Subject: Handheld water ring game

Hello,

We sell pocket-money toys through supermarkets, kiosks and holiday shops. We need a handheld water ring game for children of three and up: a clear, water-filled case in which the child squirts small coloured rings onto pegs. It should look like a landscape games console, be held in both hands, and carry some mark of our animal range. We expect to sell 300,000 a year. Shoppers choose on price, so it must be cheap to make.

It arrives filled and ready to play, without batteries. It may be at most 175 mm long, 75 mm high and 30 mm thick over everything, and weigh at most 180 g filled. We want at least a dozen rings in four or more colours. One firm press by a small thumb, 10 N at most, should lift a ring above a peg. Turning the toy over must clear the pegs, and no ring may get lost in the works. The picture behind the rings changes several times a year, and we don't want new tooling each time.

Children will shake it, drop it on hard floors and push with 25 N under each thumb at once. Nothing may crack or leak. It must pass the toy safety rules for liquid-filled toys, including the drop, needle and pull tests, and hold clean water. A parent should be able to top it up, but a child must not be able to open it.

We are an ordinary toy maker, with plastics moulding, blow moulding, machining, decorating and assembly, and the trade's usual suppliers of metal parts, springs, rubber, paper, film and packing.

Regards,
Product buying

## Design

**What a small thumb has to do**

1. *Load cases.* There are three: a firm press of up to 10 N lasting 0.1 to 0.15 s, both thumbs pushing hard at once, and a drop. For the second I design to 30 N per thumb, above the 25 N asked.

2. *Rings.* There are 16 polystyrene rings in five colours, 7 mm across with a 4 mm bore and 1.5 mm thick. Polystyrene is 5% denser than water, so each 30 mm³ ring weighs only about 1.5 mg in water and sinks at roughly 30 mm/s. A jet of 1 m/s is some 30 times faster.

**Getting the water from thumb to floor**

3. *Two pumps, one at each end.* With one pump the rings pile up at the far side, and only tilting brings them back. With two, each jet returns what the other has swept. Pumps below the play field also lose. At the 75 mm height limit, a 24 mm button, a partition and two walls leave about 46 mm of field, only 9 mm above pegs whose tips are 37 mm up. With the pumps at the ends, a case 66 mm high has a 62 mm field. The case is 155 mm long, and the buttons are 127 mm apart.

4. *The end zone is the duct.* A 1 mm partition at each side shuts off the space behind the button. Without it, water would leave by the button's four 3.4 mm ports, 36 mm² in all, at 1.1 ml / 36 mm² / 0.1 s = 0.3 m/s, aimed at the back. The partition has a slot at its foot instead, 1.3 mm high at the rim and 5.5 mm deep, about 6.6 mm² with draft. Some 1.0 ml through it in 0.1 s gives 1.5 m/s, and in 0.15 s 1.0 m/s. The slot is flush with the floor, so the jet strikes the rings where they lie and turns upward at the far partition. A 1.5 mm ring cannot enter it.

5. *A soft cup as pump and spring.* A piston would need a return spring and a sliding seal, two more pieces per pump and 1.2 million more a year. A TPE cup of about 60 Shore A does both jobs. Its crown is 18.8 mm across, with a core 3.5 mm thick so that a small thumb moves all of it. The 0.6 mm skirt is bowed by 0.4 mm so that it rolls outward. The core lands on the seat after 10.5 − 3.5 − 1 = 6 mm. I estimate 1.1 ml per stroke and 7.5 N in a firm press, 5 N of it to fold the skirt, all to be tested.

6. *A hard stop.* At 30 N the core bears on a 1.8 mm web between the ports. The narrowest material there totals about 16 mm. With a 3 mm lever the bending stress is 90 N·mm / 8.5 mm³, about 11 MPa. The ports' edges may double that to 22 MPa, still about half of the 40 MPa or so at which ABS yields.

**Catching rings, and letting them go**

7. *Upright spikes on short posts.* Rings arrive from above, so the spikes point up. They stand in the middle of a tank 10 mm deep. A level ring at the 1.3 mm tip can reach 3.5 + 1.35 = 4.85 mm from the axis, and there are 5 mm. The post ends inside the spike's front, so a ring leaving the spike has no ledge there to hook under. A ring of 4 mm bore could slip round the foot of the spike onto a round 3 mm post, and stay there. A free tail of 4 mm under the post would bar the way, but catch sinking rings when the toy is turned over. So the post itself is 4.7 mm high, more than the bore, and the spike ends in its foot. The spike lies parallel to the back plate and would be an undercut there, so the peg is a separate piece.

**Keeping the water in**

8. *Pressure.* With both buttons pressed, 2.2 ml has hardly anywhere to go but into bulging faces. At 0.2 bar each 101 × 62 mm panel, 1.8 mm thick, bows about 0.6 mm, and the two make room for roughly that volume. The bending stress at the long edges is about 0.5 × 0.02 × 62.4² / 1.8² = 12 MPa, under a third of ABS's yield stress. The rim weld carries the same bending, and its strength has yet to be measured.

9. *A butt weld over the whole rim.* An 0.8 mm tongue in a 1.8 mm rim would leave two lands of 0.5 mm. Instead, a ridge of 0.2 mm² melts to a film 0.1 mm thick across the full wall. A lip inside locates the plate and traps flash. The same weld closes the partitions.

10. *Clamped buttons.* The flange and its beads are 2.3 mm high. The welded bezel squeezes them to 1.7 mm, or 26%. The flange also hooks round the seat.

11. *Filling from the back.* A hole in the top edge would need a side core in the mould, while one in the back plate lies along the pull. Its neck stands outside, so it traps no air. The soft plug's head lies 0.2 mm below the rim of its well, out of reach of fingers and teeth. A notch takes a small screwdriver.

12. *Vents.* Each partition has a 1 mm wide notch 10 mm below the ceiling, which bleeds the end zone during filling. A bubble of about 1 ml stays in the field. It reaches down to the vent only at about 24° of sideways tilt, so in normal play the pumps draw water.

**Making 300,000 a year**

- *Front shell and back plate:* injection-moulded clear ABS (the MABS grade), chosen over polystyrene for drops. Slots, vents, ports and dummy keys lie along the pull. Grooves outside the partitions hide their sink.
- *Buttons and plug:* moulded TPE. The bowed skirt and the barb are soft enough to strip from the mould.
- *Bezels:* moulded ABS, so that they weld to the shell.
- *Pegs:* clear blue ABS, moulded on their side. The gate's stub has 0.55 mm of room under the tenon.
- *Rings:* moulded polystyrene, 4.8 million a year, one colour a run. They must have no voids, or they float.
- *Backdrop:* printed self-adhesive PET film. One steel-rule die cuts every picture. The picture faces the rings, and the frost warning is printed on the rear.
- *Bought in:* film stock, solvent cement and purified water with preservative. There are no springs, valves, screws or standard seals.

**Assembly, dry then wet**

1. Push the buttons over their seats.
2. Press the bezels down and weld them.
3. Cement the pegs into the back plate, tips up.
4. Lay the shell face down and count in the rings.
5. Weld the back plate to rim and partitions in one shot.
6. Test with air through the neck.
7. Fill face down with the top edge raised about 10°, work the buttons to empty them of air, and push in the plug.
8. Dry the case, stick on the backdrop and try both jets.

**Check against the brief**

| Target | Verdict |
|---|---|
| 175 × 75 × 30 mm | Met: 155 × 66 × 25.8 mm, over the paws on the buttons |
| 180 g filled | Met: 54 g + 95 g of water = about 149 g |
| A dozen rings, four colours | Met: 16 in five |
| No batteries; console look; animal mark | Met: thumb power, dummy keys, paws on the buttons |
| A press of 10 N lifts a ring above a peg | To be tested: a firm press should lift one or two past 40 mm |
| Pegs clear when turned over | To be tested: rings should slide off the spikes, and one that lands on a post's foot should tip off its front, though friction may hold it there until the toy is righted |
| No ring lost in the works | Met: slot 1.3 mm, ring 1.5 mm |
| New pictures without tooling | Met: one die |
| 25 N under each thumb | To be tested: calculated at 30 N |
| Drop, needle and pull tests; clean water | To be tested on first mouldings |
| Parent can top up, child cannot open | To be tested |
| Cheap to make | Not costed |

The main weak spot is lift. A moderate press may raise rings only about 25 mm, short of the tips, so younger children may need several presses. I chose a short stroke and a low force, but the point stays open: if a small thumb's firm press leaves the rings below the tips, the cup needs a longer stroke or a wider crown before release, still within 10 N. The skirt's strain, about 25% at the stop, is also an estimate. The rigid, nearly full case has no relief for freezing: the water grows by 8.6 ml, and a case cracked by frost can cut a child. The toy therefore carries a frost warning on the rear of every backdrop, and the carton must carry one too. A warning doesn't remove the hazard: before release the case needs a relief that takes up the 8.6 ml, or the buyer must confirm that the toy can't meet frost in transport, shops or use. That confirmation isn't in yet.

design.py (build123d, millimetres) builds the pieces and their assembly, and ends with product, the parts list, where each made piece names the folder of its shop programs. Its other words: bodies: what moves as one, the first standing still; joins: how the copies of a body hold; joints: a tree, each at 0 in the pose drawn; stops: copies that meet at the end of a range; order: each copy with the way it comes from, and how far; show: about six seconds of the product at work; stands: false if it is held, hung or bolted down; bends: pressed aside as the other moves; yearly: how many are made in a year; spec: the ratings, loads, sizes and flows of such a product.

FILE: design.py
"""Handheld water ring game with two pump buttons.

Each piece is drawn with z toward the player and y up; the rings lie level.
"""
from math import radians, tan

from build123d import *


# Case
LENGTH, HEIGHT, CORNER, EDGE = 155, 66, 10.5, 2
WALL, DEPTH, DRAFT, ROOT = 1.8, 10, 1, 0.5  # wall, depth of the water (about 95 ml), draft, inside radius
FACE, SLOPE = DEPTH + WALL, tan(radians(DRAFT))
GROOVE_X, GROOVE_R, GROOVE_DEPTH = 51, 1, 0.5
PARTITION = 1  # behind each groove: it makes the end zone the pump's duct
VENT_W, VENT_H, VENT_DROP = 1, 0.4, 10  # it bleeds the end zone's air in filling, and lies below the play field's bubble in play
RIB_X, RIB_FROM, RIB_TO, RIB_T = 54, -20, -1, 1.1
RIB_H = 2.5
BORDER_W, BORDER_H = 2, 1.2  # round the back: the welding horn bears on it, and the toy lies on it

# Weld: the ridge of 0.2 mm2 melts to a film 0.1 thick over the wall's whole width. A lip locates the halves and traps the flash
RIDGE_IN, RIDGE_H, RIDGE_TIP, PARTITION_RIDGE_W = 1, 0.4, 0.1, 0.5
LIP_PLAY, LIP_W, LIP_H, LIP_BREAK = 0.25, 0.9, 1.2, 9  # it breaks off at the partitions

# Nozzles: a slot of 6.6 mm2 through the foot of each partition, flush with the floor.
# The jet runs along the floor, sweeps up the rings that lie there, and turns upward at the far partition
JET_GAP, JET_DEPTH = 1.3, 5.5  # the gap is less than a ring's thickness

# Dummy keys
KEYS_X, KEYS_Y, KEYS_H, KEYS_DRAFT = 65, -12.5, 0.6, 5
ARROWS = ((2.4, 6.6, 5, 16), (4.5, 9.6, 2.5, 10))  # from, to, narrow side, wide side: the upright pair, the level pair
ARROW_RIM, ARROW_CORNER = 1.3, 0.4
KEY_D, KEY_DISH, KEY_DISH_TAPER, KEY_CIRCLE, KEY_BAND = 5.2, 3, 30, 5.8, 1.2

BUTTON_X, BUTTON_Y = 63.5, 10.5
CROWN_D, CROWN_H, CROWN_EDGE = 18.8, 10.5, 1.5  # TPE, 60 Shore A
CROWN_T, CORE_D, RIM_T = 3.5, 9, 1.5  # a thick core, so that a small thumb moves the whole crown, and a thin rim
# The skirt is the return spring. It is bowed, so it rolls outward into one open fold, 24 across, above the bezel;
# the crown sinks inside the fold, and nothing pinches it. Its strain is 25% at the stop
SKIRT, BULGE = 0.6, 0.4
FLANGE_D, FLANGE_T, BEAD_D, BEAD_R = 21.2, 1.7, 20.4, 0.3  # the welded bezel squeezes flange and beads from 2.3 to 1.7
SEAT_D, SEAT_H = 18.6, 1  # the flange hooks round the seat, 1.7 thick behind a gap of 0.9; the crown's core stops on the seat
PORT_D, PORT_CIRCLE = 3.4, 5.2  # four, round the stop
STROKE = CROWN_H - CROWN_T - SEAT_H
BEZEL_D, BEZEL_DISH_D, BEZEL_BORE, BEZEL_LIP_H, BEZEL_H, BEZEL_EDGE = 24.2, 21.4, 19.4, 2.6, 3.1, 0.3
BEZEL_FOOT, BEZEL_RIDGE, BEZEL_PLAY = 1, 0.3, 0.1  # the ridge melts until the foot bottoms on the shell, which sets the squeeze
COLLAR_D, COLLAR_H = 26.2, 1
PAW_H = 0.4
TOES = ((2.3, 4.2, 3.5, 5.4, 5), (5.5, 0.8, 3, 4.2, 15))  # x, y, width, length, splay
PAD = ((0, -0.4), (3, -1.3), (4.8, -4.2), (4.1, -6.4), (2.2, -7.1), (0, -6.4))  # right half

# Pegs
PEG_X, PEG_Y = 21, -10.5
SPIKE_D, SPIKE_TIP, SPIKE_L, TAIL_L, PEG_EDGE = 1.8, 1.3, 16, 2.8, 0.6
POST_D, POST_H, PEG_FLANGE_D, PEG_FLANGE_T = 3, 4.7, 7, 1  # the post is higher than a ring's bore, so that no ring slips round onto it
POST_END, POST_EDGE = 0.7, 1.3  # it ends round, inside the spike, so that no ring hooks under it
TENON, TENON_TAPER, TENON_L, LEAD_IN, CEMENT = 3, 0.4, 1.25, 0.3, 0.05  # narrower at the top: it only goes in with the spike upright
SOCKET_D, SOCKET_H, SOCKET_DEPTH = 6.6, 1, 1.8  # deeper than the tenon is long: a pocket for the vestige of the peg's gate

# Rings: polystyrene, 5% denser than water
RING_D, RING_T = 7, 1.5

# Filler and backdrop. The toy is filled at the factory; the plug lies sunk, with nothing for fingers or teeth to grip
FILL_X, FILL_Y = 42, 27
FILL_D, FILL_MOUTH, NECK_D, WELL_D, WELL_H = 4, 4.8, 8, 6.2, 1.1  # the neck stands outside, so that it traps no air
NOTCH = 1.5  # a small screwdriver lifts the plug here, to top up
PLUG_D, PLUG_T = 6, 0.9
STEM_D, STEM_L = 4.3, BORDER_H + WALL - WELL_H + 0.1  # the soft stem is 0.3 oversize
BARB_D, BARB_TIP, BARB_BACK, BARB_L = 4.6, 3.4, 0.1, 1.4  # catches behind the plate
FILM_IN, FILM_NOTCH = 2.3, 8.4
FILM_T = 0.1


def pair(x, y=0, z=0):
    """The left and the right one of two places."""
    return [(-x, y, z), (x, y, z)]


def outline(inset=0, mode=Mode.ADD):
    return RectangleRounded(LENGTH - 2 * inset, HEIGHT - 2 * inset, CORNER - inset, mode=mode)


def band(middle, width):
    """A strip all round the case, its middle so far in from the edge."""
    with BuildSketch() as strip:
        outline(middle - width / 2)
        outline(middle + width / 2, Mode.SUBTRACT)
    return strip.sketch


def tenon(play=0):
    half = TENON / 2 + play
    wide, narrow = half + TENON_TAPER / 2, half - TENON_TAPER / 2
    return Polygon((-wide, -half), (wide, -half), (narrow, half), (-narrow, half), align=None)


def make_front_shell():
    with BuildPart() as shell:
        # Tray, hollowed into the two end zones and the play field
        with BuildSketch():
            outline()
        extrude(amount=FACE, taper=DRAFT)
        fillet(faces().sort_by(Axis.Z)[-1].edges(), EDGE)
        with BuildPart(mode=Mode.SUBTRACT):
            with BuildSketch():
                outline(WALL)
                with Locations(pair(GROOVE_X)):
                    Rectangle(PARTITION, HEIGHT, mode=Mode.SUBTRACT)
                fillet(vertices().filter_by_position(Axis.X, -GROOVE_X - PARTITION, GROOVE_X + PARTITION), 2 * ROOT)
            extrude(amount=DEPTH, taper=DRAFT)
            fillet(edges().group_by(Axis.Z)[-1], ROOT)

        # Grooves over the bottom edge, the face and the top edge
        out = GROOVE_R - GROOVE_DEPTH
        rim, top = HEIGHT / 2 + out, FACE + out
        for x in (-GROOVE_X, GROOVE_X):
            with BuildLine(Plane.YZ.offset(x)) as path:
                FilletPolyline((-rim - SLOPE, -1), (-rim + top * SLOPE, top), (rim - top * SLOPE, top), (rim + SLOPE, -1), radius=EDGE + out)
            with BuildSketch(Plane(path.line @ 0, z_dir=path.line % 0)):
                Circle(GROOVE_R)
            sweep(path=path.line, mode=Mode.SUBTRACT)

        # Weld ridges: all round the rim, and on each partition from nozzle to ceiling
        ceiling = HEIGHT / 2 - WALL
        extrude(band(RIDGE_IN, 2 * RIDGE_H + RIDGE_TIP), amount=-RIDGE_H, taper=45)
        with BuildSketch(Plane.XZ.offset(-ceiling)):
            with Locations(pair(GROOVE_X)):
                Polygon((-PARTITION_RIDGE_W / 2, 0), (-RIDGE_TIP / 2, -RIDGE_H), (RIDGE_TIP / 2, -RIDGE_H), (PARTITION_RIDGE_W / 2, 0), align=None)
        extrude(amount=2 * ceiling - JET_GAP)

        # Nozzles, where the partitions meet the floor and the back plate
        with BuildSketch():
            with Locations(pair(GROOVE_X, JET_GAP / 2 - ceiling)):
                Rectangle(4 * PARTITION, JET_GAP)
        extrude(amount=JET_DEPTH, taper=DRAFT, mode=Mode.SUBTRACT)

        # Air vents: a notch in each partition and its ridge
        with BuildSketch(Plane.XY.offset(-RIDGE_H)):
            with Locations(pair(GROOVE_X, ceiling - VENT_DROP)):
                Rectangle(4 * PARTITION, VENT_W)
        extrude(amount=RIDGE_H + VENT_H, taper=DRAFT, mode=Mode.SUBTRACT)

        # Ribs inside the face, beside the keys
        with BuildSketch(Plane.XY.offset(DEPTH)):
            with Locations(pair(RIB_X, (RIB_FROM + RIB_TO) / 2)):
                SlotOverall(RIB_TO - RIB_FROM, RIB_T, rotation=90)
        extrude(amount=-RIB_H, taper=DRAFT / 2)
        fillet(edges(Select.LAST).group_by(Axis.Z)[-1], ROOT)

        # Button seats: a collar for the bezel, a cored boss inside the flange, and its ports
        with Locations(pair(BUTTON_X, BUTTON_Y, FACE)):
            Cone(COLLAR_D / 2 + COLLAR_H * SLOPE, COLLAR_D / 2 - COLLAR_H * SLOPE, 2 * COLLAR_H)
        with BuildSketch(Plane.XY.offset(FACE)):
            with Locations(pair(BUTTON_X, BUTTON_Y)):
                Circle(BEZEL_D / 2 + BEZEL_PLAY)
        extrude(amount=COLLAR_H, mode=Mode.SUBTRACT)
        for plane, d, mode in ((FACE, SEAT_D, Mode.ADD), (DEPTH, SEAT_D - 2 * WALL, Mode.SUBTRACT)):
            with BuildSketch(Plane.XY.offset(plane)):
                with Locations(pair(BUTTON_X, BUTTON_Y)):
                    Circle(d / 2)
            extrude(amount=SEAT_H, taper=2 * DRAFT, mode=mode)
            fillet(edges(Select.LAST).group_by(Axis.Z)[-1], ROOT)
        with BuildSketch(Plane.XY.offset(DEPTH + SEAT_H)):
            with Locations(pair(BUTTON_X, BUTTON_Y)):
                with PolarLocations(PORT_CIRCLE, 4):
                    Circle(PORT_D / 2)
        extrude(amount=WALL, taper=DRAFT, mode=Mode.SUBTRACT)

        # Four dummy arrow keys
        with BuildSketch(Plane((-KEYS_X, KEYS_Y, FACE))) as arrows:
            for turn in range(4):
                near, far, narrow, wide = ARROWS[turn % 2]
                Polygon((-narrow / 2, near), (narrow / 2, near), (wide / 2, far), (-wide / 2, far), align=None, rotation=90 * turn)
            fillet(vertices(), ARROW_CORNER)
        extrude(amount=KEYS_H, taper=KEYS_DRAFT)
        with BuildSketch(Plane((-KEYS_X, KEYS_Y, FACE + KEYS_H))):
            for arrow in arrows.sketch_local.faces():
                add(Face(arrow.outer_wire().offset_2d(-ARROW_RIM)))
        extrude(amount=-KEYS_H / 2, mode=Mode.SUBTRACT)

        # Four dummy round keys on a band
        with BuildSketch(Plane((KEYS_X, KEYS_Y, FACE))):
            Circle(KEY_CIRCLE + KEY_BAND / 2)
            Circle(KEY_CIRCLE - KEY_BAND / 2, mode=Mode.SUBTRACT)
        extrude(amount=KEYS_H / 2)
        with BuildSketch(Plane((KEYS_X, KEYS_Y, FACE))):
            with PolarLocations(KEY_CIRCLE, 4):
                Circle(KEY_D / 2)
        extrude(amount=KEYS_H, taper=KEYS_DRAFT)
        with BuildSketch(Plane((KEYS_X, KEYS_Y, FACE + KEYS_H))):
            with PolarLocations(KEY_CIRCLE, 4):
                Circle(KEY_DISH / 2)
        extrude(amount=-KEYS_H / 2, taper=KEY_DISH_TAPER, mode=Mode.SUBTRACT)
    return shell.part


def make_back_plate():
    with BuildPart() as plate:
        # Lid, with its border outside and its lip inside
        with BuildSketch():
            outline()
        extrude(amount=-WALL - BORDER_H, taper=DRAFT)
        fillet(faces().sort_by(Axis.Z)[0].edges(), ROOT)
        with BuildSketch(Plane.XY.offset(-WALL - BORDER_H)):
            outline(BORDER_W)
        extrude(amount=BORDER_H, taper=2 * DRAFT, mode=Mode.SUBTRACT)
        with BuildSketch():
            add(band(WALL + LIP_PLAY + LIP_W / 2, LIP_W))
            with Locations(pair(GROOVE_X)):
                Rectangle(LIP_BREAK, HEIGHT, mode=Mode.SUBTRACT)
        extrude(amount=LIP_H, taper=2 * DRAFT)

        # Blind sockets for the pegs
        with BuildSketch():
            with Locations(pair(PEG_X, PEG_Y)):
                Circle(SOCKET_D / 2)
        extrude(amount=SOCKET_H, taper=DRAFT)
        fillet(edges(Select.LAST).group_by(Axis.Z)[0], ROOT)
        with BuildSketch(Plane.XY.offset(SOCKET_H)):
            with Locations(pair(PEG_X, PEG_Y)):
                tenon(CEMENT)
        extrude(amount=-SOCKET_DEPTH, mode=Mode.SUBTRACT)

        # Fill neck, joined to the border and level with it: a well for the plug's head, a notch in its wall, and a lead-in to the hole
        rear = Plane((FILL_X, FILL_Y, -WALL - BORDER_H), x_dir=(1, 0, 0), z_dir=(0, 0, -1))
        with BuildSketch(rear):
            Circle(NECK_D / 2)
            Rectangle(NECK_D, (HEIGHT - BORDER_W) / 2 - FILL_Y, align=(Align.CENTER, Align.MAX))
        extrude(amount=-BORDER_H)
        with BuildSketch(rear):
            Circle(WELL_D / 2)
            Rectangle(NECK_D, NOTCH, align=(Align.MAX, Align.CENTER))
        extrude(amount=-WELL_H, mode=Mode.SUBTRACT)
        with Locations(rear.offset(-WELL_H)):
            CounterSinkHole(FILL_D / 2, FILL_MOUTH / 2, counter_sink_angle=70)
    return plate.part


def make_button():
    with BuildPart() as button:
        # Cup with a thick crown and a bowed skirt, and a flange with a sealing bead on each side
        with BuildSketch(Plane.XZ):
            r, ceiling, waist = CROWN_D / 2, CROWN_H - RIM_T, (FLANGE_T + CROWN_H - CROWN_EDGE) / 2
            with BuildLine():
                Polyline((r - SKIRT, FLANGE_T), (r - SKIRT, SEAT_H), (SEAT_D / 2, SEAT_H), (SEAT_D / 2, 0), (FLANGE_D / 2, 0), (FLANGE_D / 2, FLANGE_T), (r, FLANGE_T))
                ThreePointArc((r, FLANGE_T), (r + BULGE, waist), (r, ceiling))
                RadiusArc((r, ceiling), (r - CROWN_EDGE, CROWN_H), -CROWN_EDGE)
                Polyline((r - CROWN_EDGE, CROWN_H), (0, CROWN_H), (0, CROWN_H - CROWN_T), (CORE_D / 2, CROWN_H - CROWN_T), (r - CROWN_EDGE, ceiling), (r - SKIRT, ceiling))
                ThreePointArc((r - SKIRT, ceiling), (r + BULGE - SKIRT, waist), (r - SKIRT, FLANGE_T))
            make_face()
            fillet(vertices().filter_by_position(Axis.X, r - SKIRT, r - SKIRT).sort_by(Axis.Y)[-1], ROOT)
            fillet(vertices().sort_by_distance((r, FLANGE_T, 0))[0], BEAD_R)
            with Locations((BEAD_D / 2, 0), (BEAD_D / 2, FLANGE_T)):
                Circle(BEAD_R)
        revolve(axis=Axis.Z)

        # Paw: four domed toes and a pad
        with BuildSketch(Plane.XY.offset(CROWN_H)):
            for x, y, width, length, splay in TOES:
                for side in (-1, 1):
                    with Locations((side * x, y)):
                        Ellipse(width / 2, length / 2, rotation=-side * splay)
        extrude(amount=PAW_H)
        fillet(edges().group_by(Axis.Z)[-1], 0.9 * PAW_H)
        with BuildSketch(Plane.XY.offset(CROWN_H)):
            with BuildLine():
                Spline(*PAD, *[(-x, y) for x, y in PAD[-2:0:-1]], periodic=True)
            make_face()
        extrude(amount=PAW_H, dir=(0, 0, 1))
    return button.part


def make_bezel():
    with BuildPart() as bezel:
        # Ring, dished on top for the skirt's fold and recessed underneath for the flange, with an energy director on its foot
        with BuildSketch(Plane.XZ):
            r, dish, bore = BEZEL_D / 2, BEZEL_DISH_D / 2, BEZEL_BORE / 2
            Polygon((r - BEZEL_FOOT, 0), (r, 0), (r, BEZEL_H), (dish, BEZEL_H), (bore, BEZEL_LIP_H), (bore, FLANGE_T), (r - BEZEL_FOOT, FLANGE_T), align=None)
            fillet([v for v in vertices() if v.Y > FLANGE_T or v.X == bore], BEZEL_EDGE)
            with Locations((r - BEZEL_FOOT / 2, 0)):
                Trapezoid(2 * BEZEL_RIDGE, BEZEL_RIDGE, 50, rotation=180, align=(Align.CENTER, Align.MIN))
        revolve(axis=Axis.Z)
    return bezel.part


def make_peg():
    """z = 0 is the shoulder that sits on the socket."""
    spike_z = DEPTH / 2 - SOCKET_H
    with BuildPart() as peg:
        # Tenon, flange and post
        with BuildSketch():
            tenon()
        extrude(amount=-TENON_L)
        chamfer(edges().group_by(Axis.Z)[0], LEAD_IN)
        with BuildSketch():
            Circle(PEG_FLANGE_D / 2)
        extrude(amount=PEG_FLANGE_T)
        with BuildSketch():
            with Locations((0, (POST_D - POST_H) / 2)):
                SlotOverall(POST_H, POST_D, rotation=90)
        extrude(amount=spike_z + POST_END)
        fillet(edges().group_by(Axis.Z)[-1], POST_EDGE)

        # Spike, ending in the post's foot, so that no tail catches a ring when the toy is turned over
        with BuildSketch(Plane.XY.offset(spike_z)):
            Polygon((0, -TAIL_L), (SPIKE_D / 2, -TAIL_L), (SPIKE_D / 2, POST_D), (SPIKE_TIP / 2, SPIKE_L), (0, SPIKE_L), align=None)
            fillet([v for v in vertices() if v.X > 0 and abs(v.Y - POST_D) > 1], PEG_EDGE)
        revolve(axis=Axis((0, 0, spike_z), (0, 1, 0)))
    return peg.part


def make_ring():
    with BuildPart() as ring:
        Torus((RING_D - RING_T) / 2, RING_T / 2)
    return ring.part


def make_plug():
    """z = 0 is the underside of the head."""
    with BuildPart() as plug:
        # Stem with its barb, and a flat head
        with BuildSketch(Plane.XZ):
            Polygon((0, 0), (STEM_D / 2, 0), (STEM_D / 2, STEM_L), (BARB_D / 2, STEM_L + BARB_BACK), (BARB_TIP / 2, STEM_L + BARB_L),
                    (0, STEM_L + BARB_L), align=None)
        revolve(axis=Axis.Z)
        with BuildSketch():
            Circle(PLUG_D / 2)
        extrude(amount=-PLUG_T)
    return plug.part


def make_backdrop():
    with BuildPart() as film:
        # Film for the dry rear face, with a notch round the fill neck
        with BuildSketch():
            outline(FILM_IN)
            with Locations((FILL_X, FILL_Y)):
                Circle(FILM_NOTCH / 2, mode=Mode.SUBTRACT)
                Rectangle(FILM_NOTCH, FILM_NOTCH, align=(Align.CENTER, Align.MIN), mode=Mode.SUBTRACT)
        extrude(amount=FILM_T)
    return film.part


# The case is held upright, with the shell's rim in y = 0.
CASE = Pos(0, 0, HEIGHT / 2) * Rot(90, 0, 0)
PLATE = CASE * Pos(0, 0, -RIDGE_H)
MID = RIDGE_H - DEPTH / 2
LOW = WALL + DEPTH * SLOPE + RING_T / 2  # a ring that lies on the floor
HUNG, HANG, STACK = HEIGHT / 2 + PEG_Y + 0.7, 35, 1.85  # the lowest ring on a peg, its tilt, and the step to the next
LYING = {  # x, y, z, tilt forward, lean sideways
    "Violet ring-1": (-46, -6, LOW, 0, 0),
    "Pink ring-1": (-38.9, -6.4, LOW, 0, 0),
    "Green ring-1": (-22.8, MID, LOW, 0, 0),
    "Pink ring-2": (-15.6, MID, LOW, 0, 0),
    "Yellow ring-1": (-7, MID, LOW, 0, 0),
    "Green ring-2": (5.2, MID, LOW, 0, 0),
    "Pink ring-3": (12.6, MID, LOW, 0, 0),
    "Blue ring-1": (38.6, MID, LOW, 0, 0),
    "Green ring-3": (46.4, MID, LOW, 0, 0),
    "Blue ring-2": (-19.4, -3.4, LOW + RING_T, 0, 0),
    "Violet ring-2": (-33.5, -5.4, 4.1, 25, 20),
    "Yellow ring-2": (-41.2, -1.05, 5.25, 75, 0),
}
HANGING = {name: (x, MID, HUNG + level * STACK, HANG, 0) for name, x, level in (
    ("Blue ring-3", -PEG_X, 0), ("Yellow ring-3", PEG_X, 0), ("Yellow ring-4", PEG_X, 1), ("Green ring-4", PEG_X, 2))}
RINGS = LYING | HANGING


def rings(colour):
    return [Pos(pose[:3]) * Rot(*pose[3:], 0) for name, pose in sorted(RINGS.items()) if name.startswith(colour)]


if __name__ == "__main__":
    button, bezel, peg, ring = make_button(), make_bezel(), make_peg(), make_ring()
    seats = [CASE * Pos(place) for place in pair(BUTTON_X, BUTTON_Y, FACE)]
    assembly = Compound(children=[
        CASE * make_front_shell(),  # Front shell-1
        PLATE * make_back_plate(),  # Back plate-1
        *[seat * button for seat in seats],  # Button
        *[seat * Pos(0, 0, BEZEL_RIDGE) * bezel for seat in seats],  # Bezel
        *[PLATE * Pos(place) * peg for place in pair(PEG_X, PEG_Y, SOCKET_H)],  # Peg
        *[place * ring for place in rings("Violet")],  # Violet ring
        *[place * ring for place in rings("Pink")],  # Pink ring
        *[place * ring for place in rings("Yellow")],  # Yellow ring
        *[place * ring for place in rings("Green")],  # Green ring
        *[place * ring for place in rings("Blue")],  # Blue ring
        PLATE * Pos(FILL_X, FILL_Y, WELL_H - WALL - BORDER_H) * make_plug(),  # Plug-1
        PLATE * Pos(0, 0, -WALL - FILM_T) * make_backdrop(),  # Backdrop-1
    ])

# Play. A press sweeps the rings along the floor. Its current rises at the far partition, and carries the ring there
# over the far peg, where it turns over and sinks onto the spike.
THROWN = {-1: "Violet ring-1", 1: "Green ring-3"}  # onto the left and the right peg
STANDER, HOP = "Yellow ring-2", 15
SWEPT = sorted((name for name in LYING if name not in (*THROWN.values(), STANDER)), key=lambda name: -LYING[name][0])
TOSS, DRIFT = 40, 7
LANDED = {side: HUNG + level * STACK + RING_D / 2 - LOW for side, level in ((-1, 0), (1, 2))}
BUTTON_Z, FRONT, BACK, UP = HEIGHT / 2 + BUTTON_Y, [0, -1, 0], [0, 1, 0], [0, 0, 1]
SIDES = (("left press", "Button-1", -1), ("right press", "Button-2", 1))
COLOURS = {"Violet": "#b48fe6", "Pink": "#f9a3cf", "Yellow": "#e6d85c", "Green": "#b9e866", "Blue": "#62c6e6"}


def joint(name):
    return name.lower().replace("-", " ")


def afloat():
    """The joints of the rings that the jets move."""
    ways = {STANDER: {"type": "slide", "at": RINGS[STANDER][:3], "axis": UP, "range": [0, HOP]}}
    for side, name in THROWN.items():
        start, peg = Vector(RINGS[name][:3]), Vector(side * PEG_X, MID, LOW)
        ways[name] = {"type": "turn-slide", "at": (start + peg) / 2, "axis": UP, "about": Vector(UP).cross(peg - start).normalized(),
                      "range": {"slide": [0, TOSS], "turn": [0, 180]}, "after": {f"{joint(name)}.slide": TOSS}}
    moved = {f"{joint(THROWN[1])}.slide": TOSS}
    for name in SWEPT:
        ways[name] = {"type": "slide", "at": RINGS[name][:3], "axis": [1, 0, 0], "range": [0, DRIFT], "after": moved}
        moved = moved | {joint(name): DRIFT}
    return [{"name": joint(name), "on": "case", "moves": joint(name), "loose": True, "holds_by": "load"} | way for name, way in ways.items()]

def shot(press, side):
    """One press and release, and the rings until they have settled. The left jet sweeps them to the right, and the right jet back."""
    far = joint(THROWN[-side])
    steps = (  # seconds, button, rise and turn of the far ring, share of the drift, share of the hop
        (0.4, STROKE, 12, 90, 0.7, 0.4), (0.4, 0, 38, 140, 1, 0.9), (0.6, 0, TOSS, 180, 1, 1), (1.4, 0, LANDED[-side], 180, 1, 0))
    return [{"move": {press: stroke, f"{far}.slide": rise, f"{far}.turn": turn, joint(STANDER): hop * HOP,
                      **{joint(name): DRIFT * (drift if side < 0 else 1 - drift) for name in SWEPT}}, "seconds": seconds}
            for seconds, stroke, rise, turn, drift, hop in steps]


product = {
    "name": "Handheld water ring game",
    "yearly": 300000,

    "pieces": {  # the filling of water is no piece here
        "Front shell": {"folder": "front_shell", "material": "ABS", "finish": "clear"},  # the clear grade, MABS
        "Back plate": {"folder": "back_plate", "material": "ABS", "finish": "clear"},  # MABS
        "Button": {"folder": "button", "material": "TPE", "finish": "#ffb9e0 plastic"},
        "Bezel": {"folder": "bezel", "material": "ABS", "finish": "#ecbfe9 plastic"},
        "Peg": {"folder": "peg", "material": "ABS", "finish": "#6fd0e4 plastic"},  # MABS, tinted blue and see-through
        **{f"{name} ring": {"folder": "ring", "material": "PS", "finish": f"{colour} plastic"} for name, colour in COLOURS.items()},
        "Plug": {"folder": "plug", "material": "TPE", "finish": "#ffd0ea plastic"},
        "Backdrop": {"folder": "backdrop", "material": "PET", "finish": "#93c2ee plastic"},  # the frost warning is printed on its rear
    },
    "bodies": {"case": ["Front shell-1"], **{name: [copy] for name, copy, side in SIDES}, **{joint(name): [name] for name in LYING}},
    "joins": [
        ["Back plate-1", "Front shell-1", "weld"],  # ultrasonic; it stands on the unmelted ridge, of which the weld takes 0.3
        *[[f"Bezel-{n}", "Front shell-1", "weld"] for n in (1, 2)],  # ultrasonic; they stand on their unmelted ridges, 0.3 high
        *[[f"Peg-{n}", "Back plate-1", "glue"] for n in (1, 2)],  # solvent cement
        ["Plug-1", "Back plate-1", "press"],  # and its barb catches behind the plate
        ["Backdrop-1", "Back plate-1", "glue"],  # self-adhesive
        ["Yellow ring-3", "Peg-2", "rests"], ["Yellow ring-4", "Yellow ring-3", "rests"], ["Green ring-4", "Yellow ring-4", "rests"],
    ],
    "joints": [
        *[{"name": name, "type": "slide", "on": "case", "moves": name, "at": [side * BUTTON_X, -FACE - BEZEL_LIP_H, BUTTON_Z], "axis": BACK,
           "range": [0, STROKE]} for name, copy, side in SIDES],
        *afloat(),
    ],
    "bends": [[copy, "Front shell-1"] for name, copy, side in SIDES],  # it is the thumb that folds the skirt, against the shell
    "stops": [{"joint": name, "at": STROKE, "between": [copy, "Front shell-1"]} for name, copy, side in SIDES],
    "order": [
        {"put": ["Front shell-1"]},
        {"put": ["Button-1", "Button-2"], "from": FRONT, "travel": 10},
        {"put": ["Bezel-1", "Bezel-2"], "from": FRONT, "travel": 15},
        *[{"put": [name], "from": BACK, "travel": 15} for name in LYING],
        {"group": "back", "steps": [
            {"put": ["Back plate-1"]},
            {"put": ["Peg-1", "Peg-2"], "from": FRONT, "travel": 10},
            *[{"put": [name], "from": UP, "travel": 20} for name in HANGING]]},
        {"put": ["@back"], "from": BACK, "travel": 20},
        {"put": ["Plug-1"], "from": BACK, "travel": 10},  # after filling face down with the top edge raised 10 degrees, so that the air leaves by the vents and the neck
        {"put": ["Backdrop-1"], "from": BACK, "travel": 10},
    ],
    "show": [step for name, copy, side in SIDES for step in shot(name, side)],
    "stands": False,  # held in both hands, and put down on its back
    "spec": {
        "size": [LENGTH, None, HEIGHT],
        "grams": 54,
        "loads": [{"in": "Front shell-1", "bar": 0.2}, *[{"joint": name, "newtons": 30} for name, copy, side in SIDES]],  # both buttons pressed home
        "flows": [{"of": "water", "bar": 0.2, "in": [side * BUTTON_X, -FACE - SEAT_H - STROKE / 2, BUTTON_Z],
                   "out": [side * (GROOVE_X - 3), -1, WALL + 6], "bore": 1.1} for name, copy, side in SIDES],
    },
}
